**Product**
A bench-top carousel sample changer for titration, with a stirrer and a rinse pump.

**Who and why**
Contract water and food laboratories run long titration series unattended. Gloved staff reload cups in a hurry, spill, and lean on the machine.

**Samples and probes**
- Twelve disposable 200 mL cups: 68 mm rim, 45 mm foot, 80 mm high; filled with 50 to 150 mL.
- pH electrode with 12 × 120 mm stem, 12 mm rod stirrer and two dosing tips on 3 mm tube; probe payload 1 kg.
- Probes out of one cup and into the next within 15 s, and never where a cup is missing.
- Rinse probes inside the cup: 0.4 bar, at least 100 mL/min.

**Bench and connections**
- At most 750 × 450 mm, 750 mm high, own cables included; at most 15 kg.
- External 24 V supply, 35 W running.
- RS-232, start contact and external stop loop.

**Hard use**
- 100 N down on the rack's rim or on the head: no tipping, no lasting damage.
- 50 N sideways on the head, base held: no damage.
- At most 100 N on a finger under the head.
- Indoors to 40 °C; water, dilute reagents, vapour.
- Pump and electronics replaceable without dismantling the drives.
- Laboratory safety to IEC 61010-1.

**Business**
- 100 a year.
- Mid-priced: cost matters, but a ruined series costs the customer more.
- The maker is an instrument builder with machining, sheet-metal, printing and assembly shops, and suppliers for castings, mouldings, coatings, electronics and catalogue parts.

---

**What the bench and its users ask**

Twelve full cups hold 2.4 kg. The moving arm is estimated at 1.2 kg; with 1 kg of probes the lift carries 2.2 × 9.81 = 22 N. The hand loads are larger: 100 N near the rack's rim, 100 N on the head, 50 N sideways. They set the structure; the samples set the motors.

**1. Lift the probes, not the cups**

Either the carousel or the probes can make the vertical stroke. Lifting the carousel to fixed probes raises 2.4 kg of open liquid plus 1.4 kg of plates. A lifting head moves 2.2 kg and leaves the liquid at rest.

**2. A rack that holds cups upright**

The cups stand on a 304 mm circle. Their spacing is 2 × 152 × sin 15° = 78.7 mm, which leaves 10.7 mm between rims. They rest on a 2.5 mm plate and pass through 60.6 mm holes in a 3 mm ring, with about half a millimetre of play. Three posts at 92 mm radius fit inside the cup circle. Both plates are 6061 aluminium, 394 mm across.

**3. Whole motor steps from cup to cup**

On a 1.8° stepper's own shaft, 30° would be 16.7 steps. A 20:120 toothed belt makes it exactly 100.

The loaded rack has about 0.09 kg m². Reaching 40°/s in 0.2 s takes 0.09 × 3.5 = 0.3 N m, against 1.4 N m rated at the spindle.

A hand 192 mm from the axis applies 19 N m. Two 6004 bearings at 40 mm centres take it as 19.2 / 0.040 = 480 N each. Only the upper inner ring is pressed. The inner spacer sets the distance and the outer one is 0.2 mm shorter, so fitting puts no force through the balls. A slotted disc and an optical fork find home and confirm each station.

**4. A screw lift, weak on the way down**

From the height at which the rack turns, the head goes 118 mm down and 38 mm up. Lowered, it stops 4 mm over the cup's rim, with the electrode 7 mm above the cup's floor. Fully raised, the lowest probe is 82 mm above the rims; lifting a cup out of the ring takes 45 mm.

A belt lift on a 20-tooth pulley would load the unpowered motor with 22 N × 6.4 mm = 140 mN m and need a brake. A screw of 4 mm lead loads it with at most 22 × 4 / 2π = 14 mN m, less the nut's friction.

Upward the motor gets 0.5 A and gives 75 N rated against the 22 N needed. Downward, resistors hold it to 0.2 A: 0.4 × 0.2 / 1.2 = 0.067 N m, or about 52 N at half efficiency. The estimated spread is 47 to 65 N.

**5. A closed tower with two narrow slots**

A 15 mm profile rail on a 65 × 10 mm spine guides the carriage. One wide arm would need a wide slot in front of the rail. Two 5 mm bars pass through 8 mm slots at the sides, and the panel between them shields rail and screw.

- Bars: 100 N × 145 mm / (2 × 5 × 32² / 6) = 8.5 MPa.
- Spine: 100 N × 205 mm = 20.5 N m. Where holes leave 37 mm of its width, that is under 40 MPa.
- Rail: 100 N × 162 mm, measured from the screw, is 16 N m; the long block's catalogue static moment is about 58 N m.

**6. Stirring, measuring and rinsing in one cup**

The stirrer and electrode axes are 21.6 mm apart. Less the propeller's 13.5 mm and the stem's 6 mm, 2.1 mm remain. PTFE sleeves sit in 1:10 tapers, and O-rings grip the stems, so probes pull out by hand, the stirrer once its propeller is off.

Two leaning nozzles spray the rod, electrode and tips above the liquid, and the water runs down them. A 0.5 mm jet at 0.4 bar leaves at up to 8.9 m/s; with a flow coefficient near 0.67 that is 70 mL/min.

**7. A chassis inside a shell**

With 100 N on the head, the pillars ahead of the tower carry 94 N. At the tower's front that bends what it stands on by 94 N × 137 mm = 13 N m. A 1.2 mm deck held at the same points, even over its full 252 mm, would see 13,000 / (252 × 1.2² / 6) = 215 MPa, too close to the yield of mild sheet. An 8 mm aluminium chassis on six pillars carries both axes, and the welded steel shell only covers them.

Two 8 mm aluminium outriggers lie across under the floor, screwed on beside the end pillars, and carry the feet 205 mm from the middle. A hand on the rim above a front foot loads that foot with about 100 + 31 N: 131 N × 139 mm / (19 × 8² / 6) = 90 MPa, and the bar bends about 3 mm.

**8. Spills stay on the deck**

An acetal collar stands inside the hub's skirt, on an O-ring squeezed from 1.5 to 1.15 mm. The cup sensor sits on a foam gasket with steel stops, so nut torque doesn't set the squeeze. The base has no vents.

**9. Leads, board and stop**

A chain of 30 links, bent to about 92 mm radius, brings tubes and leads to the head. Tubes and electrode lead are tied to combs at both ends of the bend, the stirrer's lead at the head's end, so no pull reaches the probes.

All twelve board plugs differ. The stop loop drops a relay in the drives' supply and also shuts off drivers and motor switches by a gate. The board leaves through the floor on its tray; the pump's screws lie under its outer cover.

**Making a hundred a year**

No piece needs its own mould or die.

- Shell and tower cover: laser-cut steel, bent or rolled, welded, ground and powder coated. Wide screw holes take up weld error.
- Floor, tray, hatch and panels: laser-cut 5052 aluminium.
- Outriggers: laser-cut 6061, countersunk, tapped and anodised.
- Chassis: laser-cut 6061; bearing and pillar seats are milled in one setting with the tower's dowel holes.
- Spine, foot, bearing blocks, carriage, bars and head: milled 6061. Inside corners have cutter radii.
- Rack plate and ring: laser-cut 6061 with black epoxy. Brackets and pump plate: laser-cut steel, bent where needed.
- Spindle: turned 303 stainless, with ground bearing seats.
- Housing, hub and spacers: turned aluminium. Collar and cable bush: turned acetal. Probe sleeves: turned PTFE.
- Bought: motors, bearings, belt, pulleys, rail, screw, pump, sensors, chain, probes and connectors.

**Assembly and service**

1. Fit the pillars to the floor.
2. Build the spindle, belt drive and index fork on the chassis; set it on the pillars.
3. Equip the shell, lower it over the chassis and screw it to the floor; fit collar and pump.
4. Build the lift on its spine and bolt it through the deck to the chassis.
5. Fit the connector panel, board tray and belt hatch, then the outriggers with their feet.
6. Fit the arm bars. Slide the tower cover on, raised 110 mm, then lower it and close the back.
7. Fit head, ports and chain, then hub, rack, cups and probes. Lay in and tie the leads.

The belt is reached through the floor hatch, once the front outrigger is off; two screws hold it. Changing the electrode means cutting two ties.

**Check against the brief**

- Cups and volumes: met; twelve places, 50 mL covers about 20 mm of the electrode, and 150 mL stays more than 10 mm below the rim with the probes in.
- Missing cup: to be tested. A sensor looks at the foot of the cup under the head, but it works by reflected light and the cups are clear. If it misreads a place, a sensor made for clear objects must replace it before release.
- Cup change in 15 s: met; 2 × 118 / 25 + 1 = 10.4 s, plus short ramps.
- Payload 1 kg: met; 22 N against 75 N. The probes fit: two sleeves of 12.1 mm bore take electrode and stirrer, two ports the 3 mm tips.
- Rinse: 2 × 70 = 140 mL/min against 100, by calculation; to be tested. This is the pump's full rating, so there is no reserve; if the nozzles get less than 0.4 bar, a larger pump is needed.
- Size: met; about 665 mm with the rear cable, of 750 allowed, 430 mm across the outriggers, of 450 allowed, and 676 mm high with the head raised, of 750.
- Mass: 13.7 kg estimated, without the leads; to be weighed.
- Supply: 24 V × 1.2 A = 29 W estimated; to be tested.
- Connections: met; RS-232, start contact and stop loop are on the rear panel.
- 100 N on the rim: to be tested. The ring is estimated at 145 MPa and sags 7 to 9 mm. 6061-T6 yields at about 240 MPa, so it should spring back, but the sag stays open: if a set remains or a cup spills, ring and plate must be thicker. With the front feet under the floor, tipping would be close: 100 × 0.174 = 17 N m against about 22 N m from the machine's weight. That is too little where people lean and the weight is only estimated, so the front feet stand 40 mm further forward: 100 × 0.134 = 13 against about 28 N m.
- 100 N on the head: no tipping, since it acts between the feet; strength to be tested. The hardest-worked joint is the spine's foot, where 100 × 200 / 8 = 2.5 kN pulls on two M5 screws. Whether the unpowered screw creeps is also to be tested; if it does, the lift's motor must get a brake.
- 50 N sideways, base held: to be tested. Standing free with the head fully raised and the feet under the floor, the far feet would lift at 13.3 × 9.81 × 112 / 438 = 33 N, the price of a narrow base without ballast. A leaning hand could tip it over, so all four feet are on outriggers, 205 mm from the middle: 13.7 × 9.81 × 205 / 438 = 63 N, against the brief's 50 N. That quarter rests on the estimated weight, so the force that tips it must still be measured, standing free.
- Finger force: 65 + 22 = 87 N at most; to be tested.
- Heat, liquid and vapour: to be tested. How warm the closed base gets at 40 °C has still to be worked out. Vapour reaches the plain steel rail through the tower's slots; if it rusts, it must be stainless.
- Pump and electronics service: met; four screws free the pump from outside, four more the board's tray from below, and both drives stay in place.
- IEC 61010-1: to be tested.
- Price: not costed.

design.py (build123d, millimetres) builds the pieces and their assembly, and ends with product, the parts list, where each made piece names the folder of its shop programs. Its other words: bodies: what moves as one, the first standing still; joins: how the copies of a body hold; joints: a tree, each at 0 in the pose drawn; loops: pins that close a linkage; couples: gears, screws, belts and cables; cables: drawn only; order: each copy with the way it comes from, and how far; show: about six seconds of the product at work; in_place: wound, tied or threaded where it sits; carries: the load of its use; yearly: how many are made in a year; spec: the ratings, loads, sizes and flows of such a product; drives: what moves each axis; tools: tool points with their payload; unit: two parts of one bought reducer or screw. Part 1 of 3:

FILE: design.py
"""Carousel sample changer for titration: twelve cups, a lifting probe head, a stirrer and a rinse pump."""

from math import asin, copysign, cos, pi, radians, sin, tan

from build123d import *


# Base. The origin is on the bench under the carousel's axis; the nose points to +x.
SHEET, BRACKET_T = 1.2, 2                           # covers and brackets; the inner bend radius is one thickness
BASE_R, REAR_X, DECK_Z = 126, -368, 165
PAD_H, FOOT_D = 5, 20                               # rubber feet
FEET = [(x, y) for x in (-354, 58) for y in (-205, 205)]             # on outriggers, so that a leaning hand doesn't tip the machine
OUTRIGGER, OUTRIGGER_T, OUTRIGGER_GAP = (28, 430), 8, 3              # two bars across, under the floor; the gap has room for hatch and screw heads
OUTRIGGER_SCREWS = [(x, copysign(66, y)) for x, y in FEET]           # beside the end pillars
FOOT_H = PAD_H + OUTRIGGER_T + OUTRIGGER_GAP        # the base's lower edge over the bench
INNER_R, WALL_H = BASE_R - SHEET, DECK_Z - SHEET - FOOT_H
FLOOR_T, FLOOR_GAP = 3, 0.5                         # floor plate, flush inside the wall
FLOOR_Z = FOOT_H + FLOOR_T
HATCH_X, HATCH, HATCH_WINDOW, HATCH_HOLES = -15, (238, 97), (210, 88), (224, 60)     # in the floor, for the belt
TRAY, TRAY_WINDOW, TRAY_HOLES = (176, 132), (148, 104), (162, 118)                   # the board drops out on it
LUG_LEG, LUG_L, LUG_HOLE = 17, 20, 10               # angles spot welded inside shell and tower
SIDE_LUGS, REAR_LUGS = (-330, -175, -20), (-92, 92)
CAP_X, CAP_PITCH, CAP_D, CAP_HOLE = -249, 80, 20.5, 16
LAMP_Z, LAMP_HOLE = 50, 6
LAMP_TAIL, LAMP_L, LAMP_FLAT, LAMP_PLUG_D, LAMP_PLUG_Z = 5.2, 18, 2, 8, (-26, -12)   # its lead plugs on from inside
PUMP_X, PUMP_Z, PUMP_R, PUMP_DEPTH = -163, 84, 36.5, 30
PUMP_SQUARE, PORT_PITCH, PORT_OUT = 76, 39, 16
PUMP_BASE_T, PUMP_SKIRT, PUMP_TUBE_D = 4, 18, 6
PUMP_WINDOW, PUMP_HOLES, PUMP_PLATE = 42, (32, 54), 92               # behind the pump's head
PUMP_GEAR_D, PUMP_MOTOR_L = 37, 56
PLUG_Y, PLUG_Z = -102, 95                           # stirrer socket in the rear wall
PLUG_CUTOUT, PLUG_SCREWS = (13, 23), 32             # panel header, 4 poles at 5.08 mm
PANEL_Z, PANEL, PANEL_WINDOW, PANEL_SCREWS = 80, (150, 100), (122, 76), (136, 86)   # connector panel
SWITCH_AT, JACK_AT, STOP_AT, SERIAL_AT = (-28, 20), (-28, -20), (3, 0), (30, 0)     # on the panel
SERIAL_SCREWS = 25                                  # D-sub shell size E

# Chassis: one plate under the deck carries both axes
CHASSIS_T, CHASSIS_X, CHASSIS_W, SEAT = 8, (-360, 92), 132, 1
CHASSIS_TOP = DECK_Z - SHEET
CHASSIS_Z = CHASSIS_TOP - CHASSIS_T
CHASSIS_WINDOWS = [(-215, 124, 102), (-88, 76, 52)]                  # middle, length and width
CHASSIS_WAIST = (-22, 110, 88)
PILLAR_D, PILLAR_L = 12, CHASSIS_Z + SEAT - FLOOR_Z
PILLARS = [(x, y) for x in (-349, -140, 55) for y in (-55, 55)]
TIED, TIED_LEADS, TIE_RUN = PILLARS[3::2], (7.6, 10.8), 28      # two leads run up these pillars, so far from their axes, and are tied there

# Carousel drive: NEMA 17 stepper, GT2 belt 20 to 120 teeth, two sealed 6004 bearings
MOTOR_W, MOTOR_L, MOTOR_PILOT, MOTOR_SHAFT, MOTOR_HOLES, MOTOR_THREAD = 42.3, 40, 22, 24, 31, 4.5
BELT_PITCH, BELT_W, BELT_Z, SMALL_TEETH, LARGE_TEETH = 2, 6, 94.5, 20, 120
DRIVE_X, DRIVE_Z = -100, 110
HAT_L, HAT_INSIDE, HAT_W, HAT_SLOTS = 50, 54, 98, (26, 80)
BEARING_BORE, BEARING_D, BEARING_W, BEARING_SPAN = 20, 42, 12, 40
END_PLAY, LIP, LIP_D = 0.2, 3, 37
HOUSING_D, FLANGE_D, FLANGE_T, FLANGE_PCD = 52, 76, 8, 64
HOUSING_TOP = CHASSIS_Z + SEAT
SHOULDER_Z = HOUSING_TOP - END_PLAY
LOWER_BEARING_Z = SHOULDER_Z - BEARING_W - BEARING_SPAN
HOUSING_L = HOUSING_TOP - LOWER_BEARING_Z + LIP
COLLAR_D, JOURNAL_D, JOURNAL_PLAY, NUT_THREAD = 26, 14, 0.03, 12
KEY_W, KEY_L, KEYSEAT, KEYWAY = 5, 10, 3, 9.3       # DIN 6885 key for a 14 mm shaft
SPINDLE_FOOT, THREAD_TOP, RELIEF_D, RELIEF_W = 69, 86, 10.4, 2
PULLEY_FOOT, HUB_SEAT_Z, SPINDLE_TOP, RUN_OUT_D = 90, 171, 183, 19.6
KEYS_Z, FLATS, FLATS_Z = (96, 177), 22, 164         # a spanner holds the spindle while its nut is tightened
DISC_T, DISC_R, DISC_BORE, WASHER_T = 1, 50, JOURNAL_D + 0.1, 2.5
DISC_Z, DISC_PIN, DISC_PIN_D = PULLEY_FOOT - DISC_T, (-30, 0), 4
SLOT_DEPTH, STATION_SLOT, HOME_SLOT = 7, 1.2, 4
FORK_X, FORK_H, FORK_W, FORK_HOLES, FORK_BASE = 66, 22, 13.4, 19, 3
FORK_BRACKET_W, FORK_FOOT, FORK_SCREW_X = 32, 22, 81
FORK_DROP = CHASSIS_Z - DISC_Z - DISC_T / 2
DECK_BORE, SEAL_D, SEAL_BORE, SEAL_H, SEAL_PCD = 42, 64, 30, 5, 52
CORD, SEAL_STEP_D, SEAL_STEP_H = 1.5, 60, 1.15      # O-ring under the collar, squeezed 23%
HUB_D, HUB_Z, SKIRT_D, HUB_RECESS, HUB_FLOOR, HUB_PCD = 100, 167, 70, 20, 4, 84
SPIGOT_D, SPIGOT_H, SPIGOT_CONE = 30, 10, 3         # the cone centres the rack before it meets the drive pin
DRIVE_PIN_ANGLE, DRIVE_PIN_H = 262, 6

# Rack
CUPS, CUP_CIRCLE_R, CUP_H, CUP_HOLE = 12, 152, 80, 60.6             # the ring holds a cup within 0.5 mm
RACK_R, RACK_T, RACK_Z, RING_BORE = 197, 2.5, 179.5, 140
RING_T = 3                                          # 145 MPa at the posts under a hand on the rim
POST_D, POST_L, POST_R, POST_ANGLE = 8, 42, 92, 90
RING_Z = RACK_Z + RACK_T + POST_L

# Cup sensor on the deck
SENSOR_X, SENSOR_Y, SENSOR_L, SENSOR_W, SENSOR_H, SENSOR_T = -221, -6, 20, 14, 39, 2.5
SENSOR_FOOT, SENSOR_FOOT_W, SENSOR_SCREW = (-38, 18), 18, (-2, 8.5)
SENSOR_BOOT, STUD_REACH = (0, 9.5), 12              # a stud on each side of the connector's hole and one in the foot's tail
SENSOR_STUDS = [(-28, 13)] + [(SENSOR_BOOT[0] + s * STUD_REACH, SENSOR_BOOT[1]) for s in (-1, 1)]
BOOT_D, BOOT_L, BOOT_THREAD = 8, 14, 7              # M8 x 1 connector to IEC 61076-2-104; its lead plugs on under the deck
SENSOR_PLUG_D, SENSOR_PLUG_L, SENSOR_LEAD_D = 10, 26, 3.5
GASKET_T, GASKET_GAP, GASKET_STOP_D = 1.5, 1, 6     # foam, squeezed 33% with some 100 N, down to a steel ring on each stud

# Tower
TOWER_X, TOWER_D, TOWER_W, TOWER_H = -363, 86, 104, 356
TOP_FLAT, SLOPE = 58, 64
SLOT_Y, SLOT_W, SLOT_Z = 39.5, 8, (13, 294)
CAP_KNEE = TOP_FLAT - SHEET * tan(radians(SLOPE / 2))
FRONT_H = TOWER_H - SHEET - (TOWER_D - SHEET - CAP_KNEE) * tan(radians(SLOPE))
TOWER_LUGS, BACK_GAP = (205, 365, 490), 0.6
COVER_LIFT = 110                                    # raised so far, the cover slides on with its lugs clear of arm, forks and leads
BACK_SCREWS = [(y, z) for y in (-22, 22) for z in TOWER_LUGS[:2]]

# Lift: NEMA 17 stepper, Tr8x4 screw in 625 bearings, MGN15 rail
LIFT_DOWN, LIFT_UP, LEAD = 118, 38, 4
SPINE_T, SPINE_W, SPINE_Z = 10, 65, (166, 491)
SPINE_X = TOWER_X + SHEET + SPINE_T                 # its front face
RAIL_W, RAIL_H, RAIL_SEAT, RAIL_Z, RAIL_L, RAIL_PITCH = 15, 10, 1, 250, 220, 40
RAIL_HOLES = [RAIL_Z + 10 + RAIL_PITCH * k for k in range(6)]
RUNNER_H, RUNNER_W, RUNNER_L, RUNNER_HOLES, RUNNER_THREAD = 16, 32, 59, 25, 4
SCREW_OUT = 38
SCREW_X = SPINE_X + SCREW_OUT
BLOCK_T, BLOCK_W, BLOCK_NOSE, BLOCK_SCREW_Y, BLOCK_DOWEL_Y, DOWEL_DEPTH = 16, 64, 17, 23, 13, 8
LOWER_BLOCK_Z, UPPER_BLOCK_Z = 229, 473             # clear of the rail's cut ends, and of the runner while a buffer is squeezed
SMALL_BORE, SMALL_D, SMALL_W, SMALL_LIP_D, DRIVE_END = 5, 16, 5, 13.5, 4
RETAINER_D, RETAINER_PCD, BUFFER_Y, BUFFER_D, BUFFER_H, SLEEVE_D, SLEEVE_L = 32, 25, 24, 15, 15, 8, 6
BASE_BLOCK_NOSE, BASE_BLOCK_W = 33, 98
TOWER_SCREWS = [(x, y) for x in (-28, 21) for y in (-41, 41)]        # from the screw's axis
TOWER_DOWELS, BUSH_AT, BUSH_D = [(-14, -41), (8, 41)], (-11, 36), 14
BUSH_BORE, BUSH_FLANGE, BUSH_FLANGE_T, BUSH_Z = 11, 17, 1, (-9, 18)  # a fork's plug passes through it
MOTOR_WINDOW = (52, 46)
CLIP_Y, CLIP_REACH, CLIP_T, CLIPS_Z, LEAD_D = 21, 7.5, 0.8, (305, 400), 3        # the home fork's lead is clipped within the spine's width
COUPLING_Z, COUPLING_L, COUPLING_D, COUPLING_SCREWS = 178, 25, 19, ((2, 7), (1.5, 20))      # each set screw: its flat and its height
SCREW_FOOT, SCREW_SHOULDER, SCREW_TOP = COUPLING_Z + 13, LOWER_BLOCK_Z + BLOCK_T, UPPER_BLOCK_Z + 0.5
LOCKNUT_Z = SCREW_SHOULDER - 2 * SMALL_W - SLEEVE_L
CARRIAGE_X = SPINE_X - RAIL_SEAT + RUNNER_H         # its rear face
CARRIAGE_D, CARRIAGE_NECK, CARRIAGE_H, CARRIAGE_SINK, LEDGE = 40, 13, 38, 8.5, 4
NUT_BODY, NUT_PCD, NUT_FLANGE = 10.2, 16, 3.5
FLAG_Y, FLAG_T, FLAG_H, FLAG_REACH, FLAG_SCREW_Y, FLAG_SCREWS = 24.5, 1, 26, 13, 32, 16

# Arm and head
ARM_Z, ARM_H, ARM_W, BAR_T = 384, 32, 84, 5
ARM_MID = ARM_Z + ARM_H / 2
BAR_X = CARRIAGE_X + CARRIAGE_NECK
BAR_SCREWS = (7, 20)                                # inside the tower
HEAD_X = -CUP_CIRCLE_R
HEAD_REAR, HEAD_NOSE, TONGUE_END, TONGUE_H, TONGUE_R = -49, 10, 4, 21, 3     # from the cup's axis
HEAD_SCREWS = (-33, -12)
RECESS_X, RECESS_D, RECESS_H = 2, 64, 10
SOCKET_D, SOCKET_TAPER = 14.5, 0.1                  # ground joint NS 14, taper 1:10
STIRRER_AT, ELECTRODE_AT = (1.5, -7.5), (4, 14)     # cup, propeller and electrode clear each other by 2 mm or more, at any depth
SLEEVE_COLLAR, SLEEVE_H, SLEEVE_CONE, STEM_D = 17, 12, 10, 12
GRIP_D, GRIP_W, GRIP_Z = 14.4, 2, 5                 # groove of the O-ring that grips a probe, squeezed 20%
# M6 tube ports: x, y, lean, and the heading that the lower end leans to. The first spray nozzle faces the stirrer's rod; the second faces
# the electrode, and its fan reaches both tips between the probes. The auxiliary solution's tip leans inward, and the burette's tip is upright.
PORTS = [(-14, -14, 12, 23), (-10, 3, 10, 38), (33, 3, 20, 180), (18, 8, 0, 0)]
TIP_L = (6, 6, 60, 98)                              # each tube's straight length under its spot face
NOZZLE_D, NOZZLE_L, NOZZLE_BORE, NOZZLE_JET = 4.6, 31, 1.6, 0.5      # 70 mL/min at 0.4 bar
# A ramp under the jet spreads it to a fan, so many degrees off the nozzle's axis. Lowered, it wets rod, electrode and tips 10 mm or more
# above the level of 150 mL, the water runs down them, and what passes by lands inside the cup.
RAMP_Z, RAMP_ANGLE = 3, 50                          # where the ramp meets the jet, over the nozzle's end
SPOT_D, SPOT_DEPTH, FITTING_H, HOLDER_H = 10, 2, 28, 4.5
PROPELLER_Z, PROPELLER_R, STIRRER_H = 306, 13.5, 41
ELECTRODE_L, ELECTRODE_CAP_H = 120, 66              # 12 x 120 stem to DIN 19263; lowered, its tip is 7 mm over the cup's floor and 50 mL cover 20 mm of it
HEAD_TOP = ARM_Z + ARM_H

# Cable chain
LINK_PITCH, LINK_H, LINK_W, CHEEK = 18, 20, 60, 2
NOSE_R, PIN_D, PIN_L, HALF_H, HALF_W = 6.5, 5, 1.2, LINK_H / 2, LINK_W / 2
TUBE_Y = (-20, 4, -4, 20, 12, -12)                  # side by side in the chain: four tubes, electrode lead and stirrer lead
REAR_LINKS, ARCH_LINKS, FRONT_LINKS = 8, 15, 7
CHAIN_X, CHAIN_Z, CHAIN_END = TOWER_X - LINK_H / 2 - 0.5, 420, 31
CHAIN_SCREWS = [(y, CHAIN_Z - 12) for y in (-16, 16)]
FIRST_FREE, LAST_FREE, COMB_LINK, OPEN_LINKS = 8, 24, 25, (4, 26, 27, 28, 29, 30)
TUBE_D, COAX_D, LID_SEAM = 3, 3.5, 0.4
TOOTH_W, TOOTH_T, TOOTH_L, TOOTH_HEAD, COMB_T = 3, 2.5, 9, (1.5, 5.5), 3         # an open comb at each end of the bend: a tooth for each lane
TOOTH_TOP, FIXED_COMB_X, TIE_BACK = -TUBE_D / 2, TOOTH_L - CHAIN_END, 6
TIE_W, TIE_T, TIE_HEAD = 2.5, 1, 4.4
ANCHOR_L, ANCHOR_W, ANCHOR_H, ANCHOR_SCREW_Y, ANCHOR_SIDE_Z = 15, LINK_W - 2 * CHEEK, 11, 12, 6
LINK_HEADINGS = [-90] * REAR_LINKS + [-90 + 180 * k / (ARCH_LINKS + 1) for k in range(1, ARCH_LINKS + 1)] + [90] * FRONT_LINKS
PINS = [(CHAIN_X, 0, CHAIN_Z)]
for heading in LINK_HEADINGS:
    PINS.append((PINS[-1][0] + LINK_PITCH * cos(radians(heading)), 0, PINS[-1][2] - LINK_PITCH * sin(radians(heading))))
ANCHOR_X = PINS[-1][0]

# Controller board
BOARD_X, BOARD, BOARD_R, BOARD_T, BOARD_Z = -246, (140, 96), 3, 1.6, 26
TRAY_Z = FOOT_H - BRACKET_T
BOARD_HOLES = [(x, y) for x in (-65, 0, 65) for y in (-43, 43)]
JST = {                                             # pitch, wall past the end pole, front and back from the pins, height of header and of plug, amperes
    "PH": (2, 1.95, (-2.8, 1.7), 6, 8, 2), "XH": (2.5, 2.45, (-3.4, 2.35), 7, 10, 3), "VH": (3.96, 2.9, (-5.2, 4.5), 9.5, 16.5, 10)}
HEADERS = {                                         # x, y, angle, series, poles. No two are alike: PH for 5 V and signals, XH for 24 V, VH for supply and DC motors
    "home": (-48, 42, 0, "PH", 3), "low": (-32, 42, 0, "PH", 4), "index": (32, 42, 0, "PH", 5), "serial": (-64, 26, 90, "PH", 6),
    "lamp": (16, 42, 0, "XH", 2), "cup": (-16, 42, 0, "XH", 3), "stop": (-64, 6, 90, "XH", 4), "lift": (65, 20, 270, "XH", 5), "carousel": (65, -20, 270, "XH", 6),
    "power": (-63.5, -13, 90, "VH", 2), "stirrer": (-63.5, -29, 90, "VH", 3), "pump": (-17, -41.5, 180, "VH", 4)}
VH_PIN_D, VH_PEG_D, VH_PEG = 1.7, 1.5, (-1.5, 3.4)   # the VH headers' holes; the peg, measured from pole 1, sets them the right way round
STOP_POLES, TERMINAL_PITCH = ("+24V", "START", "GND", "STOP_LOOP"), 5.08     # the same on board and panel, wired pole for pole
POLES_Y = [TERMINAL_PITCH * (1.5 - k) for k in range(4)]
STIRRER_KEY, STOP_KEY, CODE_W = 2, 3, 1.2           # the pole at which each green plug is coded, so that neither fits the other's socket

# Fasteners
PITCH = {3: 0.5, 4: 0.7, 5: 0.8, 6: 1}
CLEAR = {3: 3.4, 4: 4.5, 5: 5.5}
COUNTERBORE = {3: 6.5, 4: 8, 5: 10}
COUNTERSINK = {3: 6.72, 4: 8.96, 5: 11.2}           # ISO 10642
CLINCH_HOLE = {3: 4.2, 4: 5.4}
LEAD_IN, WIDE = 0.4, {3: 4.5, 4: 5.5}               # wide holes take up what welded parts stray
SINK = {4: 4.3, 5: 5.3}                             # depth of counterbores
SHORT_M3, SIDE_M4, BLOCK_THREAD, BUFFER_THREAD, HUB_THREAD = (3, 8), (4, 9), (5, 13), (4, 10), (5, 10)     # thread and depth
PILLAR_THREAD, POST_THREAD, ANCHOR_THREAD, PORT_THREAD = (5, 12), (4, 10), (4, 11), (6, 10)

# Fits
FLANGE_SEAT, PILLAR_SEAT, MOTOR_SEAT = FLANGE_D + 0.05, PILLAR_D + 0.2, MOTOR_PILOT + 0.1
RAIL_SLOT, NUT_SEAT, SPIGOT_PLAY, SEAL_PILOT = RAIL_W + 0.05, NUT_BODY + 0.2, 0.2, DECK_BORE - 0.6
SPACER_BORE, SPACER_L, SLEEVE_BORE, PROBE_BORE = BEARING_BORE + 0.3, BEARING_SPAN - BEARING_W, SMALL_BORE + 0.2, STEM_D + 0.1
BEARING_SEAT = BEARING_D + 0.02                     # H7: both outer rings slide
SPINDLE_SEAT, SLIDING_SEAT = BEARING_BORE + 0.01, BEARING_BORE - 0.01    # ground: k6 for the upper inner ring, g6 for the lower, which the nut clamps
OUTER_D, OUTER_BORE, OUTER_L, OUTER_RECESS = BEARING_D - 0.2, COLLAR_D + 0.8, SPACER_L - END_PLAY, 1
SCREW_SEAT, BUSH_BODY = SMALL_BORE + 0.005, BUSH_D - 0.2                 # k5
DOWEL_FIT = 0.02                                    # reamed so much under where a dowel is pressed, and over where it slides

UP = (Align.CENTER, Align.CENTER, Align.MIN)
DOWN = (Align.CENTER, Align.CENTER, Align.MAX)
PX, NX, PY, NY, PZ, NZ = (1, 0, 0), (-1, 0, 0), (0, 1, 0), (0, -1, 0), (0, 0, 1), (0, 0, -1)


def at(x, y, z, axis=PZ, x_dir=None):
    """A place whose own z points along axis."""
    return Plane((x, y, z), x_dir=x_dir or (PY if abs(axis[0]) == 1 else PX), z_dir=axis).location


def circle_of(r, count, start=0):
    return [(r * cos(radians(start + 360 * k / count)), r * sin(radians(start + 360 * k / count))) for k in range(count)]


def corners(dx, dy):
    return [(x * dx / 2, y * dy / 2) for x in (-1, 1) for y in (-1, 1)]


def drill(places, d, depth, lead_in=0):
    """Holes that run into the part against each place's z."""
    with Locations(*places):
        Cylinder(d / 2, depth, align=DOWN, mode=Mode.SUBTRACT)
        if lead_in:
            Cone(d / 2, d / 2 + lead_in, lead_in, align=DOWN, mode=Mode.SUBTRACT)


def tap(places, d, depth):
    """Blind threads, drilled three pitches deeper."""
    drill(places, d, depth)
    drill(places, d - PITCH[d], depth + 3 * PITCH[d])


def countersink(places, d, depth):
    drill(places, CLEAR[d], depth, (COUNTERSINK[d] - CLEAR[d]) / 2)


def rod(place, d, length, mode=Mode.ADD):
    with Locations(place):
        Cylinder(d / 2, length, align=UP, mode=mode)


def block(x, y, z, mode=Mode.ADD):
    with Locations((sum(x) / 2, sum(y) / 2, sum(z) / 2)):
        Box(abs(x[1] - x[0]), abs(y[1] - y[0]), abs(z[1] - z[0]), mode=mode)


def half_section(*points):
    """The (radius, z) outline of a round piece."""
    with BuildSketch(Plane.XZ) as section:
        Polygon(*points, align=None)
    return section.sketch


def folded(plane, t, *points):
    """The section of a bent strip from its middle line."""
    with BuildSketch(plane) as section:
        with BuildLine():
            FilletPolyline(*points, radius=1.5 * t)
        trace(line_width=t)
    return section.sketch


def plan(r):
    """The base's outline, r from its middle line."""
    with BuildSketch() as outline:
        with BuildLine():
            rear = REAR_X + BASE_R - r
            Polyline((0, r), (rear, r), (rear, -r), (0, -r))
            ThreePointArc((0, -r), (r, 0), (0, r))
        make_face()
    return outline.sketch


# Hole patterns that two pieces share
FLOOR_SCREWS = [(x, s * (INNER_R - LUG_HOLE)) for x in SIDE_LUGS for s in (-1, 1)] + [(REAR_X + SHEET + LUG_HOLE, y) for y in REAR_LUGS]
STANDOFFS = [(BOARD_X + x, y) for x, y in BOARD_HOLES]
HATCH_SCREWS, TRAY_SCREWS = [(HATCH_X + x, y) for x, y in corners(*HATCH_HOLES)], [(BOARD_X + x, y) for x, y in corners(*TRAY_HOLES)]
MOTOR_SCREWS = corners(MOTOR_HOLES, MOTOR_HOLES)
HAT_SCREWS = [(DRIVE_X + x, y) for x, y in corners(*HAT_SLOTS)]
FORK_SCREWS = [(FORK_SCREW_X, s * FORK_HOLES / 2) for s in (-1, 1)]
FLANGE_SCREWS, SEAL_SCREWS = circle_of(FLANGE_PCD / 2, 4, 45), circle_of(SEAL_PCD / 2, 3)
DECK_SCREWS = [(SCREW_X + x, y) for x, y in TOWER_SCREWS]
DECK_DOWELS = [(SCREW_X + x, y) for x, y in TOWER_DOWELS]
DECK_BUSH, WINDOW_X = (SCREW_X + BUSH_AT[0], BUSH_AT[1]), SCREW_X + 2.5
DECK_STUDS = [(SENSOR_X + x, SENSOR_Y + y) for x, y in SENSOR_STUDS]
DECK_BOOT = (SENSOR_X + SENSOR_BOOT[0], SENSOR_Y + SENSOR_BOOT[1])
HUB_SCREWS, POSTS = circle_of(HUB_PCD / 2, 3, POST_ANGLE), circle_of(POST_R, 3, POST_ANGLE)
DRIVE_PIN, STATIONS = circle_of(HUB_PCD / 2, 1, DRIVE_PIN_ANGLE)[0], circle_of(CUP_CIRCLE_R, CUPS)
PUMP_SCREWS, CLIP_SCREWS = corners(*PUMP_HOLES), [(CLIP_Y, z) for z in CLIPS_Z]
RETAINER_SCREWS, NUT_SCREWS = circle_of(RETAINER_PCD / 2, 4, 45), circle_of(NUT_PCD / 2, 4, 45)
BLOCKS_Z = [z + BLOCK_T / 2 for z in (DECK_Z, LOWER_BLOCK_Z, UPPER_BLOCK_Z)]
BLOCK_SCREWS = [(s * BLOCK_SCREW_Y, z) for z in BLOCKS_Z for s in (-1, 1)]
BLOCK_DOWELS = [(s * BLOCK_DOWEL_Y, z) for z in BLOCKS_Z for s in (-1, 1)]
LIFT_FORKS = (ARM_MID + LIFT_UP + FLAG_H / 2 - 2, ARM_MID - LIFT_DOWN - FLAG_H / 2 + 2)      # each trips 2 mm before its end of the travel
LIFT_FORK_SCREWS = [(FLAG_Y, z + s * FORK_HOLES / 2) for z in LIFT_FORKS for s in (-1, 1)]
LUG_SCREWS = [(s * (TOWER_W / 2 - SHEET - LUG_HOLE), z) for s in (-1, 1) for z in TOWER_LUGS]
NUT_X, CARRIAGE_FOOT = SCREW_X - CARRIAGE_X, -ARM_H / 2 - LEDGE
CARRIAGE_BAR_HOLES = [at(CARRIAGE_NECK + x, s * (ARM_W / 2 - BAR_T), 0, (0, s, 0)) for x in BAR_SCREWS for s in (-1, 1)]
CARRIAGE_FLAG_HOLES = [at(CARRIAGE_NECK, FLAG_SCREW_Y, s * FLAG_SCREWS / 2, NX) for s in (-1, 1)]
BAR_HEAD_HOLES = [HEAD_X + x - BAR_X for x in HEAD_SCREWS]
ANCHOR_HOLES = [(ANCHOR_X - HEAD_X, s * ANCHOR_SCREW_Y) for s in (-1, 1)]
ANCHOR_SIDE_HOLES = [at(0, s * ANCHOR_W / 2, ANCHOR_SIDE_Z, (0, s, 0)) for s in (-1, 1)]
PORT_PLACES = [Location((x, y, ARM_H), (0, 0, heading)) * Rot(0, -lean, 0) * Pos(0, 0, -SPOT_DEPTH) for x, y, lean, heading in PORTS]


# ---------------------------------------------------------------- base

def make_base_wall():
    """One strip, rolled to the nose; TIG welded to deck and rear wall and ground flush."""
    with BuildPart() as wall:
        extrude(plan(BASE_R), WALL_H)
        extrude(plan(INNER_R), WALL_H, mode=Mode.SUBTRACT)
        block((REAR_X, REAR_X + SHEET), (-INNER_R, INNER_R), (0, WALL_H), Mode.SUBTRACT)
        side = at(0, -BASE_R, PUMP_Z - FOOT_H, NY)
        drill([side * Pos(PUMP_X, 0)], PUMP_WINDOW, SHEET)
        drill([side * Pos(PUMP_X + x, z) for x, z in corners(PUMP_SQUARE, PUMP_SQUARE)], CLEAR[4], SHEET)
        drill([side * Pos(PUMP_X + x, z) for x, z in PUMP_SCREWS], WIDE[3], SHEET)
        drill([side * Pos(CAP_X, s * CAP_PITCH / 2) for s in (-1, 1)], CAP_HOLE, SHEET)
        drill([at(BASE_R, 0, LAMP_Z - FOOT_H, PX)], LAMP_HOLE, 2 * SHEET)
    return wall.part


def make_rear_wall():
    """Drawn flat: x across the base, y up from the bench."""
    with BuildPart() as wall:
        with BuildSketch():
            with Locations((0, FOOT_H + WALL_H / 2)):
                Rectangle(2 * INNER_R, WALL_H)
            with Locations((0, PANEL_Z)):
                RectangleRounded(*PANEL_WINDOW, 6, mode=Mode.SUBTRACT)
                with GridLocations(*PANEL_SCREWS, 2, 2):
                    Circle(CLINCH_HOLE[3] / 2, mode=Mode.SUBTRACT)
            with Locations((PLUG_Y, PLUG_Z)):
                Rectangle(*PLUG_CUTOUT, mode=Mode.SUBTRACT)
                with GridLocations(0, PLUG_SCREWS, 1, 2):
                    Circle(CLEAR[3] / 2, mode=Mode.SUBTRACT)
        extrude(amount=SHEET)
    return wall.part


def make_deck():
    with BuildPart() as deck:
        extrude(plan(BASE_R), SHEET)
        with BuildSketch():                         # openings under tower, hub and sensor
            Circle(DECK_BORE / 2)
            with Locations((WINDOW_X, 0)):
                RectangleRounded(*MOTOR_WINDOW, 4)
            for points, d in ((DECK_SCREWS + DECK_DOWELS, 6.6), ([DECK_BUSH], BUSH_FLANGE + 1), ([DECK_BOOT], BOOT_D + 1), (SEAL_SCREWS, WIDE[3]), (DECK_STUDS, CLEAR[3])):
                with Locations(*points):
                    Circle(d / 2)
        extrude(amount=SHEET, mode=Mode.SUBTRACT)
    return deck.part


def make_lug():
    """Its upright leg is spot welded to a wall; the flat one takes a clinch nut."""
    with BuildPart() as lug:
        extrude(folded(Plane.XZ, SHEET, (SHEET / 2, LUG_LEG), (SHEET / 2, SHEET / 2), (LUG_LEG, SHEET / 2)), LUG_L / 2, both=True)
        drill([at(LUG_HOLE, 0, SHEET)], CLINCH_HOLE[4], SHEET)
    return lug.part


def make_floor():
    with BuildPart() as floor:
        extrude(plan(INNER_R - FLOOR_GAP), FLOOR_T)
        fillet(floor.edges().filter_by(Axis.Z).group_by(Axis.X)[0], 3)
        with BuildSketch():
            for x, window in ((HATCH_X, HATCH_WINDOW), (BOARD_X, TRAY_WINDOW)):
                with Locations((x, 0)):
                    RectangleRounded(*window, 5)
        extrude(amount=FLOOR_T, mode=Mode.SUBTRACT)
        for points, d in ((FLOOR_SCREWS, WIDE[4]), (PILLARS, CLEAR[5]), (OUTRIGGER_SCREWS, CLINCH_HOLE[4]), (HATCH_SCREWS + TRAY_SCREWS, CLINCH_HOLE[3])):
            drill([at(x, y, FLOOR_T) for x, y in points], d, FLOOR_T)
    return floor.part


def make_outrigger():
    """Lies across under the floor. The feet screw into its ends."""
    with BuildPart() as outrigger:
        with BuildSketch():
            RectangleRounded(*OUTRIGGER, 10)
        extrude(amount=OUTRIGGER_T)
        countersink([at(0, y, 0, NZ) for x, y in OUTRIGGER_SCREWS[:2]], 4, OUTRIGGER_T)
        drill([at(0, y, 0, NZ) for x, y in FEET[:2]], 4, OUTRIGGER_T)
    return outrigger.part


def lid_outline(size, holes):
    with BuildSketch() as outline:
        RectangleRounded(*size, 5)
        with GridLocations(*holes, 2, 2):
            Circle(CLEAR[3] / 2, mode=Mode.SUBTRACT)
    return outline.sketch


def make_belt_hatch():
    """Behind it a straight key reaches the screws of the motor's bracket and of the index fork's. The front outrigger comes off first."""
    with BuildPart() as hatch:
        extrude(lid_outline(HATCH, HATCH_HOLES), SHEET)
    return hatch.part


def make_board_tray():
    with BuildPart() as tray:
        extrude(lid_outline(TRAY, TRAY_HOLES), BRACKET_T)
        drill([at(x, y, BRACKET_T) for x, y in BOARD_HOLES], CLINCH_HOLE[3], BRACKET_T)
    return tray.part


def make_connector_panel():
    with BuildPart() as panel:
        with BuildSketch():
            RectangleRounded(*PANEL, 4)
            with GridLocations(*PANEL_SCREWS, 2, 2):
                Circle(CLEAR[3] / 2, mode=Mode.SUBTRACT)
            with Locations(SWITCH_AT):
                Rectangle(19.2, 12.9, mode=Mode.SUBTRACT)       # snap-in rocker switch
            with Locations(JACK_AT):
                Circle(4.1, mode=Mode.SUBTRACT)                 # M8 supply socket
            with Locations(STOP_AT):
                Rectangle(*PLUG_CUTOUT, mode=Mode.SUBTRACT)
                with GridLocations(0, PLUG_SCREWS, 1, 2):
                    Circle(CLEAR[3] / 2, mode=Mode.SUBTRACT)
            with Locations(SERIAL_AT):
                RectangleRounded(10.5, 18.5, 2, mode=Mode.SUBTRACT)
                with GridLocations(0, SERIAL_SCREWS, 1, 2):
                    Circle(CLEAR[3] / 2, mode=Mode.SUBTRACT)
        extrude(amount=SHEET)
    return panel.part


def make_pump_plate():
    """Stiffens the wall and carries the pump's nuts, so that the pump is changed from outside."""
    with BuildPart() as plate:
        with BuildSketch():
            RectangleRounded(PUMP_PLATE, PUMP_PLATE, 6)
            Circle(PUMP_GEAR_D / 2 + 0.5, mode=Mode.SUBTRACT)
            with Locations(*PUMP_SCREWS):
                Circle(CLINCH_HOLE[3] / 2, mode=Mode.SUBTRACT)
            with GridLocations(PUMP_SQUARE, PUMP_SQUARE, 2, 2):
                Circle(CLINCH_HOLE[4] / 2, mode=Mode.SUBTRACT)
        extrude(amount=BRACKET_T)
    return plate.part


def make_chassis():
    """Seats for housing and pillars are milled from below in one setting with the tower's dowel holes."""
    with BuildPart() as chassis:
        with BuildSketch():
            with Locations((sum(CHASSIS_X) / 2, 0)):
                RectangleRounded(CHASSIS_X[1] - CHASSIS_X[0], CHASSIS_W, 8)
            Circle(LIP_D / 2, mode=Mode.SUBTRACT)
            with Locations(*[(CHASSIS_WAIST[0], s * (CHASSIS_WAIST[2] / 2 + 20)) for s in (-1, 1)]):
                RectangleRounded(CHASSIS_WAIST[1], 40, 12, mode=Mode.SUBTRACT)
            for x, length, width in CHASSIS_WINDOWS + [(WINDOW_X, *MOTOR_WINDOW)]:
                with Locations((x, 0)):
                    RectangleRounded(length, width, 5, mode=Mode.SUBTRACT)
            with Locations(DECK_BUSH):
                Circle(BUSH_D / 2 + 0.25, mode=Mode.SUBTRACT)
        extrude(amount=CHASSIS_T)
        drill([at(0, 0, 0, NZ)], FLANGE_SEAT, SEAT, LEAD_IN)
        drill([at(x, y, 0, NZ) for x, y in PILLARS], PILLAR_SEAT, SEAT, LEAD_IN)
        countersink([at(x, y, CHASSIS_T) for x, y in PILLARS], 5, CHASSIS_T)
        for points, d in ((DECK_SCREWS, 5), (DECK_DOWELS, 5 - DOWEL_FIT), (FLANGE_SCREWS + HAT_SCREWS + FORK_SCREWS, 4), (SEAL_SCREWS, 3)):
            drill([at(x, y, CHASSIS_T) for x, y in points], d, CHASSIS_T)
    return chassis.part


def spacer_post(d, length, thread, depth):
    with BuildPart() as post:
        Cylinder(d / 2, length, align=UP)
        chamfer(post.edges().filter_by(GeomType.CIRCLE), LEAD_IN)
        tap([at(0, 0, length), at(0, 0, 0, NZ)], thread, depth)
    return post.part


def make_pillar():
    return spacer_post(PILLAR_D, PILLAR_L, *PILLAR_THREAD)


def make_board():
    with BuildPart() as board:
        with BuildSketch():
            RectangleRounded(*BOARD, BOARD_R)
            with Locations(*BOARD_HOLES):
                Circle(1.6, mode=Mode.SUBTRACT)
        extrude(amount=BOARD_T)
        for x, y, angle, series, poles in HEADERS.values():
            if series == "VH":
                pins = [Location((x, y, BOARD_T), (0, 0, angle)) * Pos(JST[series][0] * (k - (poles - 1) / 2), 0) for k in range(poles)]
                drill(pins, VH_PIN_D, BOARD_T)
                drill([pins[0] * Pos(*VH_PEG)], VH_PEG_D, BOARD_T)
    return board.part


def make_sensor_bracket():
    """The origin lies on its gasket, under the upright's inner face."""
    t = SENSOR_T
    with BuildPart() as bracket:
        extrude(folded(Plane.YZ.offset(SENSOR_FOOT[0]), t, (-t / 2, SENSOR_H), (-t / 2, t / 2), (t + SENSOR_FOOT_W, t / 2)), SENSOR_FOOT[1] - SENSOR_FOOT[0], dir=PX)
        for end in SENSOR_FOOT:
            block((copysign(SENSOR_L / 2, end), end), (-t, t), (0, SENSOR_H), Mode.SUBTRACT)
        fillet(bracket.edges().filter_by(Axis.Y).group_by(Axis.Z)[-1], 3)
        fillet(bracket.edges().filter_by(Axis.Z).group_by(Axis.X)[0], 8)
        fillet(bracket.edges().filter_by(Axis.Z).group_by(Axis.X)[-1], 3)
        drill([at(x, y, t) for x, y in SENSOR_STUDS], 3, t)
        drill([at(*SENSOR_BOOT, t)], BOOT_D + 0.5, t)
        drill([at(SENSOR_SCREW[0], 0, SENSOR_SCREW[1], PY)], CLEAR[3], t)
    return bracket.part


def make_sensor_gasket():
    """Closed-cell EPDM foam, so soft that neither foot nor deck bends. It shuts the deck's holes, and hugs the stop rings and the neck of the sensor's connector."""
    with BuildPart() as gasket:
        with BuildSketch() as foot:
            with Locations((sum(SENSOR_FOOT) / 2, SENSOR_T + SENSOR_FOOT_W / 2)):
                Rectangle(SENSOR_FOOT[1] - SENSOR_FOOT[0], SENSOR_FOOT_W)
            fillet(foot.vertices().group_by(Axis.X)[0], 8)
            fillet(foot.vertices().group_by(Axis.X)[-1], 3)
        extrude(amount=GASKET_T)
        drill([at(x, y, GASKET_T) for x, y in SENSOR_STUDS], GASKET_STOP_D - 0.2, GASKET_T)
        drill([at(*SENSOR_BOOT, GASKET_T)], BOOT_D - 0.5, GASKET_T)
    return gasket.part


# ---------------------------------------------------------------- carousel

def make_bearing_housing():
    """Slides over both 6004 by hand. The lip carries the rack's weight; the upper outer ring floats between spacer and chassis, so nothing is preloaded."""
    with BuildPart() as housing:
        Cylinder(HOUSING_D / 2, HOUSING_L, align=DOWN)
        Cylinder(FLANGE_D / 2, FLANGE_T, align=DOWN)
        chamfer(housing.edges().group_by(Axis.Z)[-1] + housing.edges().group_by(Axis.Z)[0], LEAD_IN)
        drill([at(0, 0, 0)], LIP_D, HOUSING_L)
        drill([at(0, 0, 0)], BEARING_SEAT, HOUSING_L - LIP, LEAD_IN)
        drill([at(x, y, 0) for x, y in FLANGE_SCREWS], CLEAR[4], FLANGE_T)
    return housing.part


def spindle_outline():
    """(diameter, z) from the threaded foot to the top; z is the height over the bench."""
    c, journal, step, upper = LEAD_IN, JOURNAL_D - JOURNAL_PLAY, LOWER_BEARING_Z + 0.5, SHOULDER_Z - BEARING_W
    return [(RELIEF_D, SPINDLE_FOOT), (NUT_THREAD, SPINDLE_FOOT + 0.8), (NUT_THREAD, THREAD_TOP), (RELIEF_D, THREAD_TOP),
            (RELIEF_D, THREAD_TOP + RELIEF_W), (journal - 2 * c, THREAD_TOP + RELIEF_W), (journal, THREAD_TOP + RELIEF_W + c), (journal, step),
            (SLIDING_SEAT - 2 * c, step), (SLIDING_SEAT, step + c), (SLIDING_SEAT, upper - RELIEF_W), (RUN_OUT_D, upper - RELIEF_W), (RUN_OUT_D, upper),
            (SPINDLE_SEAT, upper), (SPINDLE_SEAT, SHOULDER_Z - RELIEF_W), (RUN_OUT_D, SHOULDER_Z - RELIEF_W), (RUN_OUT_D, SHOULDER_Z),
            (COLLAR_D, SHOULDER_Z), (COLLAR_D, HUB_SEAT_Z), (journal, HUB_SEAT_Z), (journal, SPINDLE_TOP - c), (journal - 2 * c, SPINDLE_TOP)]


def make_spindle():
    with BuildPart() as spindle:
        revolve(half_section((0, SPINDLE_FOOT), *[(d / 2, z) for d, z in spindle_outline()], (0, SPINDLE_TOP)), Axis.Z)
        tap([at(0, 0, SPINDLE_TOP)], *HUB_THREAD)
        with BuildSketch(Plane.YZ.offset(JOURNAL_D / 2 - KEYSEAT)):
            with Locations(*[(0, z) for z in KEYS_Z]):
                SlotOverall(KEY_L, KEY_W, rotation=90)
        extrude(amount=KEYSEAT, mode=Mode.SUBTRACT)
        for s in (-1, 1):
            block((-COLLAR_D, COLLAR_D), (s * FLATS / 2, s * COLLAR_D), (FLATS_Z, HUB_SEAT_Z), Mode.SUBTRACT)
    return spindle.part


def bush(d, bore, length):
    with BuildPart() as ring:
        Cylinder(d / 2, length, align=UP)
        drill([at(0, 0, length)], bore, length)
    return ring.part


def make_bearing_spacer():
    return bush(COLLAR_D, SPACER_BORE, SPACER_L)


def make_outer_spacer():
    """Stands between the outer rings, a little short. The inner spacer keeps it centred until the housing is on."""
    with BuildPart() as spacer:
        Cylinder(OUTER_D / 2, OUTER_L, align=UP)
        chamfer(spacer.edges().filter_by(GeomType.CIRCLE), LEAD_IN)
        drill([at(0, 0, OUTER_L)], OUTER_BORE, OUTER_L)
        drill([at(0, 0, OUTER_L), at(0, 0, 0, NZ)], LIP_D, OUTER_RECESS)
    return spacer.part


def make_index_disc():
    """A slot for each station; the wide one is home. A dowel clocks it to the keyed pulley, and the spindle's nut clamps it."""
    with BuildPart() as disc:
        with BuildSketch():
            Circle(DISC_R)
            Circle(DISC_BORE / 2, mode=Mode.SUBTRACT)
            with PolarLocations(DISC_R, CUPS):
                Rectangle(2 * SLOT_DEPTH, STATION_SLOT, mode=Mode.SUBTRACT)
            with Locations((DISC_R, 0)):
                Rectangle(2 * SLOT_DEPTH, HOME_SLOT, mode=Mode.SUBTRACT)
        extrude(amount=DISC_T)
        drill([at(*DISC_PIN, DISC_T)], DISC_PIN_D + DOWEL_FIT, DISC_T)
    return disc.part


def make_motor_bracket():
    """A hat under the chassis; its slots tension the belt. The origin is the motor's face."""
    t = BRACKET_T
    web, top = (HAT_INSIDE + t) / 2, CHASSIS_Z - DRIVE_Z
    with BuildPart() as hat:
        extrude(folded(Plane.YZ, t, (-HAT_W / 2, top - t / 2), (-web, top - t / 2), (-web, -t / 2), (web, -t / 2), (web, top - t / 2), (HAT_W / 2, top - t / 2)), HAT_L / 2, both=True)
        drill([at(0, 0, 0)], MOTOR_PILOT + 0.4, t)
        drill([at(x, y, 0) for x, y in MOTOR_SCREWS], CLEAR[3], t)
        with BuildSketch(Plane.XY.offset(top)):
            with GridLocations(*HAT_SLOTS, 2, 2):
                SlotCenterToCenter(6, CLEAR[4])
        extrude(amount=-t, mode=Mode.SUBTRACT)
    return hat.part


def make_fork_bracket():
    """The origin is on the chassis's underside, in the plane of the fork's base."""
    t = BRACKET_T
    with BuildPart() as bracket:
        extrude(folded(Plane.XZ, t, (t / 2, -FORK_DROP - 8), (t / 2, -t / 2), (FORK_FOOT, -t / 2)), FORK_BRACKET_W / 2, both=True)
        drill([at(x - FORK_X, y, 0) for x, y in FORK_SCREWS], CLEAR[4], t)
        drill([at(0, y, -FORK_DROP, NX) for x, y in FORK_SCREWS], CLINCH_HOLE[3], t)
    return bracket.part


def make_deck_collar():
    """Stands up inside the hub's skirt, so that spills stay on the deck."""
    with BuildPart() as collar:
        Cylinder(SEAL_STEP_D / 2, SEAL_H, align=UP)
        rod(at(0, 0, SEAL_STEP_H), SEAL_D, SEAL_H - SEAL_STEP_H)
        Cylinder(SEAL_PILOT / 2, SEAT, align=DOWN)
        drill([at(0, 0, SEAL_H)], SEAL_BORE, SEAL_H + SEAT)
        countersink([at(x, y, SEAL_H) for x, y in SEAL_SCREWS], 3, SEAL_H)
    return collar.part


def make_rack_hub():
    """The origin is the face that the rack lies on."""
    with BuildPart() as hub:
        Cylinder(HUB_D / 2, RACK_Z - HUB_Z, align=DOWN)
        Cylinder((SPIGOT_D - SPIGOT_PLAY) / 2, SPIGOT_H, align=UP)
        chamfer(hub.edges().group_by(Axis.Z)[-1], SPIGOT_CONE)
        drill([at(0, 0, HUB_Z - RACK_Z, NZ)], SKIRT_D, HUB_SEAT_Z - HUB_Z)
        drill([at(0, 0, HUB_SEAT_Z - RACK_Z, NZ)], JOURNAL_D, RACK_Z + HUB_FLOOR - HUB_SEAT_Z, LEAD_IN)
        drill([at(0, 0, SPIGOT_H)], HUB_RECESS, SPIGOT_H - HUB_FLOOR)
        block((0, KEYWAY), (-KEY_W / 2, KEY_W / 2), (HUB_SEAT_Z - RACK_Z, HUB_FLOOR), Mode.SUBTRACT)
        drill([at(x, y, 0) for x, y in HUB_SCREWS], 4, RACK_Z - HUB_Z)
        drill([at(*DRIVE_PIN, 0)], 6 - DOWEL_FIT, RACK_Z - HUB_Z)
    return hub.part


def make_rack_plate():
    with BuildPart() as plate:
        with BuildSketch():
            Circle(RACK_R)
            Circle(SPIGOT_D / 2 + 0.05, mode=Mode.SUBTRACT)
            with Locations(DRIVE_PIN):
                Circle(3.1, mode=Mode.SUBTRACT)
            with Locations(*HUB_SCREWS, *POSTS):
                Circle(CLEAR[4] / 2, mode=Mode.SUBTRACT)
        extrude(amount=RACK_T)
    return plate.part


def make_rack_ring():
    with BuildPart() as ring:
        with BuildSketch():
            Circle(RACK_R)
            Circle(RING_BORE / 2, mode=Mode.SUBTRACT)
            with Locations(*STATIONS):
                Circle(CUP_HOLE / 2, mode=Mode.SUBTRACT)
            with Locations(*POSTS):
                Circle(CLEAR[4] / 2, mode=Mode.SUBTRACT)
        extrude(amount=RING_T)
    return ring.part


def make_rack_post():
    return spacer_post(POST_D, POST_L, *POST_THREAD)


# ---------------------------------------------------------------- tower and lift

def make_tower_cover():
    """Front and both sides in one piece; the arm's bars pass through its two slots."""
    side, front = (TOWER_W - SHEET) / 2, TOWER_D - SHEET / 2
    bend = TOWER_D - 2 * SHEET
    with BuildPart() as cover:
        extrude(folded(Plane.XY, SHEET, (0, -side), (front, -side), (front, side), (0, side)), TOWER_H - SHEET, dir=PZ)
        with BuildSketch(Plane.XZ) as chamfered:
            Polygon((0, TOWER_H - SHEET), (CAP_KNEE, TOWER_H - SHEET), (bend, FRONT_H + SHEET * tan(radians(SLOPE))), (bend, FRONT_H),
                    (TOWER_D, FRONT_H), (TOWER_D, TOWER_H), (0, TOWER_H), align=None)
            fillet(chamfered.vertices().sort_by_distance((CAP_KNEE, TOWER_H - SHEET, 0))[0], SHEET)
        extrude(amount=TOWER_W, both=True, mode=Mode.SUBTRACT)
        with BuildSketch(Plane.YZ.offset(TOWER_D)):
            with Locations(*[(s * SLOT_Y, sum(SLOT_Z) / 2) for s in (-1, 1)]):
                RectangleRounded(SLOT_W, SLOT_Z[1] - SLOT_Z[0], 1)
        extrude(amount=-SHEET, mode=Mode.SUBTRACT)
    return cover.part


def make_tower_cap():
    """Top and chamfer; TIG welded on the cover and ground flush."""
    half, top = SHEET / 2, TOWER_H - SHEET / 2
    end = (TOWER_D - SHEET + half * sin(radians(SLOPE)), FRONT_H + half * cos(radians(SLOPE)))
    with BuildPart() as cap:
        extrude(folded(Plane.XZ, SHEET, (0, top), ((TOP_FLAT + CAP_KNEE) / 2, top), end), TOWER_W / 2, both=True)
    return cap.part


def make_tower_back():
    """Drawn flat: x across the tower, y up from the bench."""
    with BuildPart() as back:
        with BuildSketch():
            with Locations((0, DECK_Z + (TOWER_H - SHEET) / 2)):
                RectangleRounded(TOWER_W - 2 * (SHEET + BACK_GAP), TOWER_H - SHEET - 2 * BACK_GAP, 1)
            with Locations(*LUG_SCREWS, *BACK_SCREWS, *CHAIN_SCREWS):
                Circle(WIDE[4] / 2, mode=Mode.SUBTRACT)
        extrude(amount=SHEET)
    return back.part


def make_spine():
    """Drawn lying: x across the tower, y up from the bench, the rail's side at z = 0."""
    with BuildPart() as spine:
        block((-SPINE_W / 2, SPINE_W / 2), SPINE_Z, (-SPINE_T, 0))
        block((-RAIL_SLOT / 2, RAIL_SLOT / 2), SPINE_Z, (-RAIL_SEAT, 0), Mode.SUBTRACT)
        for points, d in (([(0, z) for z in RAIL_HOLES] + LIFT_FORK_SCREWS + CLIP_SCREWS, 3), (BACK_SCREWS + CHAIN_SCREWS, 4), (BLOCK_DOWELS, 4 - DOWEL_FIT), (BLOCK_SCREWS, CLEAR[5])):
            drill([at(x, y, 0) for x, y in points], d, SPINE_T)
        drill([at(x, y, -SPINE_T, NZ) for x, y in BLOCK_SCREWS], COUNTERBORE[5], SINK[5])
    return spine.part

def spine_holes():
    """The rear face of each block: two threads and two dowel holes."""
    tap([at(-SCREW_OUT, s * BLOCK_SCREW_Y, BLOCK_T / 2, NX) for s in (-1, 1)], *BLOCK_THREAD)
    drill([at(-SCREW_OUT, s * BLOCK_DOWEL_Y, BLOCK_T / 2, NX) for s in (-1, 1)], 4 + DOWEL_FIT, DOWEL_DEPTH, LEAD_IN)


def block_outline(nose, width, r):
    with BuildSketch() as outline:
        with Locations(((nose - SCREW_OUT) / 2, 0)):
            Rectangle(nose + SCREW_OUT, width)
        fillet(outline.vertices().group_by(Axis.X)[-1], r)
    return outline.sketch


def make_tower_foot():
    """Holds the spine square to the chassis, centres the lift's motor and covers the deck's window."""
    with BuildPart() as foot:
        extrude(block_outline(BASE_BLOCK_NOSE, BASE_BLOCK_W, 4), BLOCK_T)
        drill([at(0, 0, 0, NZ)], MOTOR_SEAT, BLOCK_T, LEAD_IN)
        for points, d in ((MOTOR_SCREWS, CLEAR[3]), (TOWER_SCREWS, CLEAR[5])):
            drill([at(x, y, BLOCK_T) for x, y in points], d, BLOCK_T)
        drill([at(x, y, 0, NZ) for x, y in TOWER_DOWELS], 5 + DOWEL_FIT, BLOCK_T, LEAD_IN)
        drill([at(*BUSH_AT, BLOCK_T)], BUSH_D, BLOCK_T)
        spine_holes()
    return foot.part


def make_bearing_block():
    """The lower one holds the screw's fixed pair of 625; the upper one, turned over, its floating one."""
    with BuildPart() as seat:
        extrude(block_outline(BLOCK_NOSE, BLOCK_W, 6), BLOCK_T)
        drill([at(0, 0, BLOCK_T)], SMALL_LIP_D, BLOCK_T)
        drill([at(0, 0, BLOCK_T)], SMALL_D, 2 * SMALL_W, LEAD_IN)
        tap([at(x, y, BLOCK_T) for x, y in RETAINER_SCREWS], *SHORT_M3)
        tap([at(0, BUFFER_Y, BLOCK_T)], *BUFFER_THREAD)
        spine_holes()
    return seat.part


def make_bearing_retainer():
    with BuildPart() as retainer:
        with BuildSketch():
            Circle(RETAINER_D / 2)
            Circle(SMALL_LIP_D / 2, mode=Mode.SUBTRACT)
            with Locations(*RETAINER_SCREWS):
                Circle(CLEAR[3] / 2, mode=Mode.SUBTRACT)
        extrude(amount=BRACKET_T)
    return retainer.part


def make_cable_bush():
    """Its flange lies in the deck's hole, shut in between chassis and tower foot."""
    with BuildPart() as sleeve:
        rod(at(0, 0, BUSH_Z[0]), BUSH_BODY, BUSH_Z[1] - BUSH_Z[0])
        chamfer(sleeve.edges().filter_by(GeomType.CIRCLE), LEAD_IN)
        rod(at(0, 0, 0), BUSH_FLANGE, BUSH_FLANGE_T)
        drill([at(0, 0, BUSH_Z[1]), at(0, 0, BUSH_Z[0], NZ)], BUSH_BORE, BUSH_Z[1] - BUSH_Z[0], LEAD_IN)
    return sleeve.part


def make_screw_sleeve():
    return bush(SLEEVE_D, SLEEVE_BORE, SLEEVE_L)


def carriage_outline(width):
    with BuildSketch() as outline:
        with Locations((CARRIAGE_D / 2, 0)):
            Rectangle(CARRIAGE_D, RUNNER_W)
        with Locations(((CARRIAGE_D + CARRIAGE_NECK) / 2, 0)):
            Rectangle(CARRIAGE_D - CARRIAGE_NECK, width)
        fillet(outline.vertices().group_by(Axis.X)[1].sort_by(Axis.Y)[1:3], 5.5)
    return outline.sketch


def make_carriage():
    """The origin is the middle of the runner's face; the arm's bars lie on its two ledges."""
    top = CARRIAGE_FOOT + CARRIAGE_H
    with BuildPart() as carriage:
        extrude(Pos(0, 0, CARRIAGE_FOOT) * carriage_outline(ARM_W - 2 * BAR_T), CARRIAGE_H)
        extrude(Pos(0, 0, CARRIAGE_FOOT) * carriage_outline(ARM_W), LEDGE)
        drill([at(NUT_X, 0, top)], NUT_SEAT, CARRIAGE_H, LEAD_IN)
        tap([at(NUT_X + x, y, top) for x, y in NUT_SCREWS], *SHORT_M3)
        front = [at(CARRIAGE_D, y, z, PX) for y, z in corners(RUNNER_HOLES, RUNNER_HOLES)]
        drill(front, CLEAR[3], CARRIAGE_D)
        drill(front, COUNTERBORE[3], CARRIAGE_SINK)
        tap(CARRIAGE_BAR_HOLES, *SIDE_M4)
        tap(CARRIAGE_FLAG_HOLES, *SHORT_M3)
    return carriage.part


def make_flag():
    """Breaks the beam of the home fork and of the lower one. The origin is on the carriage's shoulder."""
    with BuildPart() as flag:
        extrude(folded(Plane.XY, FLAG_T, (-FLAG_REACH, FLAG_Y), (-FLAG_T / 2, FLAG_Y), (-FLAG_T / 2, FLAG_SCREW_Y + 4.5)), FLAG_H / 2, both=True)
        drill([at(0, FLAG_SCREW_Y, s * FLAG_SCREWS / 2, PX) for s in (-1, 1)], CLEAR[3], FLAG_T)
    return flag.part


def bar_outline():
    shoulder, end = HEAD_X + HEAD_REAR - BAR_X, HEAD_X + TONGUE_END - BAR_X - 0.2
    with BuildSketch() as outline:
        Rectangle(shoulder, ARM_H, align=(Align.MIN, Align.CENTER))
        Rectangle(end, TONGUE_H - 0.1, align=(Align.MIN, Align.CENTER))
        fillet(outline.vertices().group_by(Axis.X)[-1], TONGUE_R + 0.2)
        fillet(outline.vertices().group_by(Axis.X)[1].sort_by(Axis.Y)[1:3], 1.5)    # cutter radius at the tongue's root
    return outline.sketch


def make_arm_bar():
    """Drawn lying, its outer face up; the same bar serves both sides."""
    with BuildPart() as bar:
        extrude(bar_outline(), -BAR_T)
        countersink([at(x, 0, 0) for x in BAR_SCREWS], 4, BAR_T)
        drill([at(x, 0, 0) for x in BAR_HEAD_HOLES], CLEAR[4], BAR_T)
    return bar.part


def head_outline():
    with BuildSketch() as outline:
        with BuildLine():
            r = ARM_W / 2
            Polyline((HEAD_NOSE, r), (HEAD_REAR, r), (HEAD_REAR, -r), (HEAD_NOSE, -r))
            ThreePointArc((HEAD_NOSE, -r), (HEAD_NOSE + r, 0), (HEAD_NOSE, r))
        make_face()
    return outline.sketch


def groove_outline():
    """Seen from the side; the mouth is rounded for the tongue's root."""
    with BuildSketch() as outline:
        with Locations(((HEAD_REAR + TONGUE_END) / 2, ARM_H / 2)):
            Rectangle(TONGUE_END - HEAD_REAR, TONGUE_H)
        with Locations((HEAD_REAR - 5, ARM_H / 2)):
            Rectangle(10, ARM_H + 10)
        fillet(outline.vertices().group_by(Axis.X)[-1], TONGUE_R)
        fillet(outline.vertices().group_by(Axis.X)[1].sort_by(Axis.Y)[1:3], 1.7)
    return outline.sketch


def make_head():
    """The origin is on its underside, over the middle of the cup."""
    cone = ARM_H - RECESS_H
    with BuildPart() as head:
        extrude(head_outline(), ARM_H)
        for s in (-1, 1):
            extrude(Plane.XZ.offset(s * ARM_W / 2) * groove_outline(), BAR_T, dir=(0, s, 0), mode=Mode.SUBTRACT)
        drill([at(RECESS_X, 0, 0, NZ)], RECESS_D, RECESS_H)
        with Locations(*[(x, y, ARM_H) for x, y in (STIRRER_AT, ELECTRODE_AT)]):
            Cone((SOCKET_D - SOCKET_TAPER * cone) / 2, SOCKET_D / 2, cone, align=DOWN, mode=Mode.SUBTRACT)
        drill([p * Pos(0, 0, 6) for p in PORT_PLACES], SPOT_D, 6)
        drill(PORT_PLACES, *PORT_THREAD)
        drill(PORT_PLACES, 6 - PITCH[6], cone + 2)
        tap([at(x, s * (ARM_W / 2 - BAR_T), ARM_H / 2, (0, s, 0)) for x in HEAD_SCREWS for s in (-1, 1)], *SIDE_M4)
        tap([at(x, y, ARM_H) for x, y in ANCHOR_HOLES], *ANCHOR_THREAD)
    return head.part


def sleeve_outline():
    """(diameter, z) of the NS 14 sleeve; its cone seats before the collar meets the head."""
    mouth = SOCKET_D + 0.04
    return [(mouth - SOCKET_TAPER * SLEEVE_CONE, -SLEEVE_CONE), (mouth + SOCKET_TAPER * 0.5, 0.5), (SLEEVE_COLLAR, 0.5),
            (SLEEVE_COLLAR, SLEEVE_H - LEAD_IN), (SLEEVE_COLLAR - 2 * LEAD_IN, SLEEVE_H)]


def make_probe_sleeve():
    with BuildPart() as sleeve:
        revolve(half_section((0, -SLEEVE_CONE), *[(d / 2, z) for d, z in sleeve_outline()], (0, SLEEVE_H)), Axis.Z)
        drill([at(0, 0, SLEEVE_H)], PROBE_BORE, SLEEVE_H + SLEEVE_CONE, LEAD_IN)
        rod(at(0, 0, GRIP_Z), GRIP_D, GRIP_W, Mode.SUBTRACT)
    return sleeve.part


def make_chain_anchor():
    """The chain's end link straddles it."""
    with BuildPart() as anchor:
        Box(ANCHOR_L, ANCHOR_W, ANCHOR_H, align=UP)
        top = [at(0, s * ANCHOR_SCREW_Y, ANCHOR_H) for s in (-1, 1)]
        drill(top, CLEAR[4], ANCHOR_H)
        drill(top, COUNTERBORE[4], SINK[4])
        tap(ANCHOR_SIDE_HOLES, *SHORT_M3)
    return anchor.part
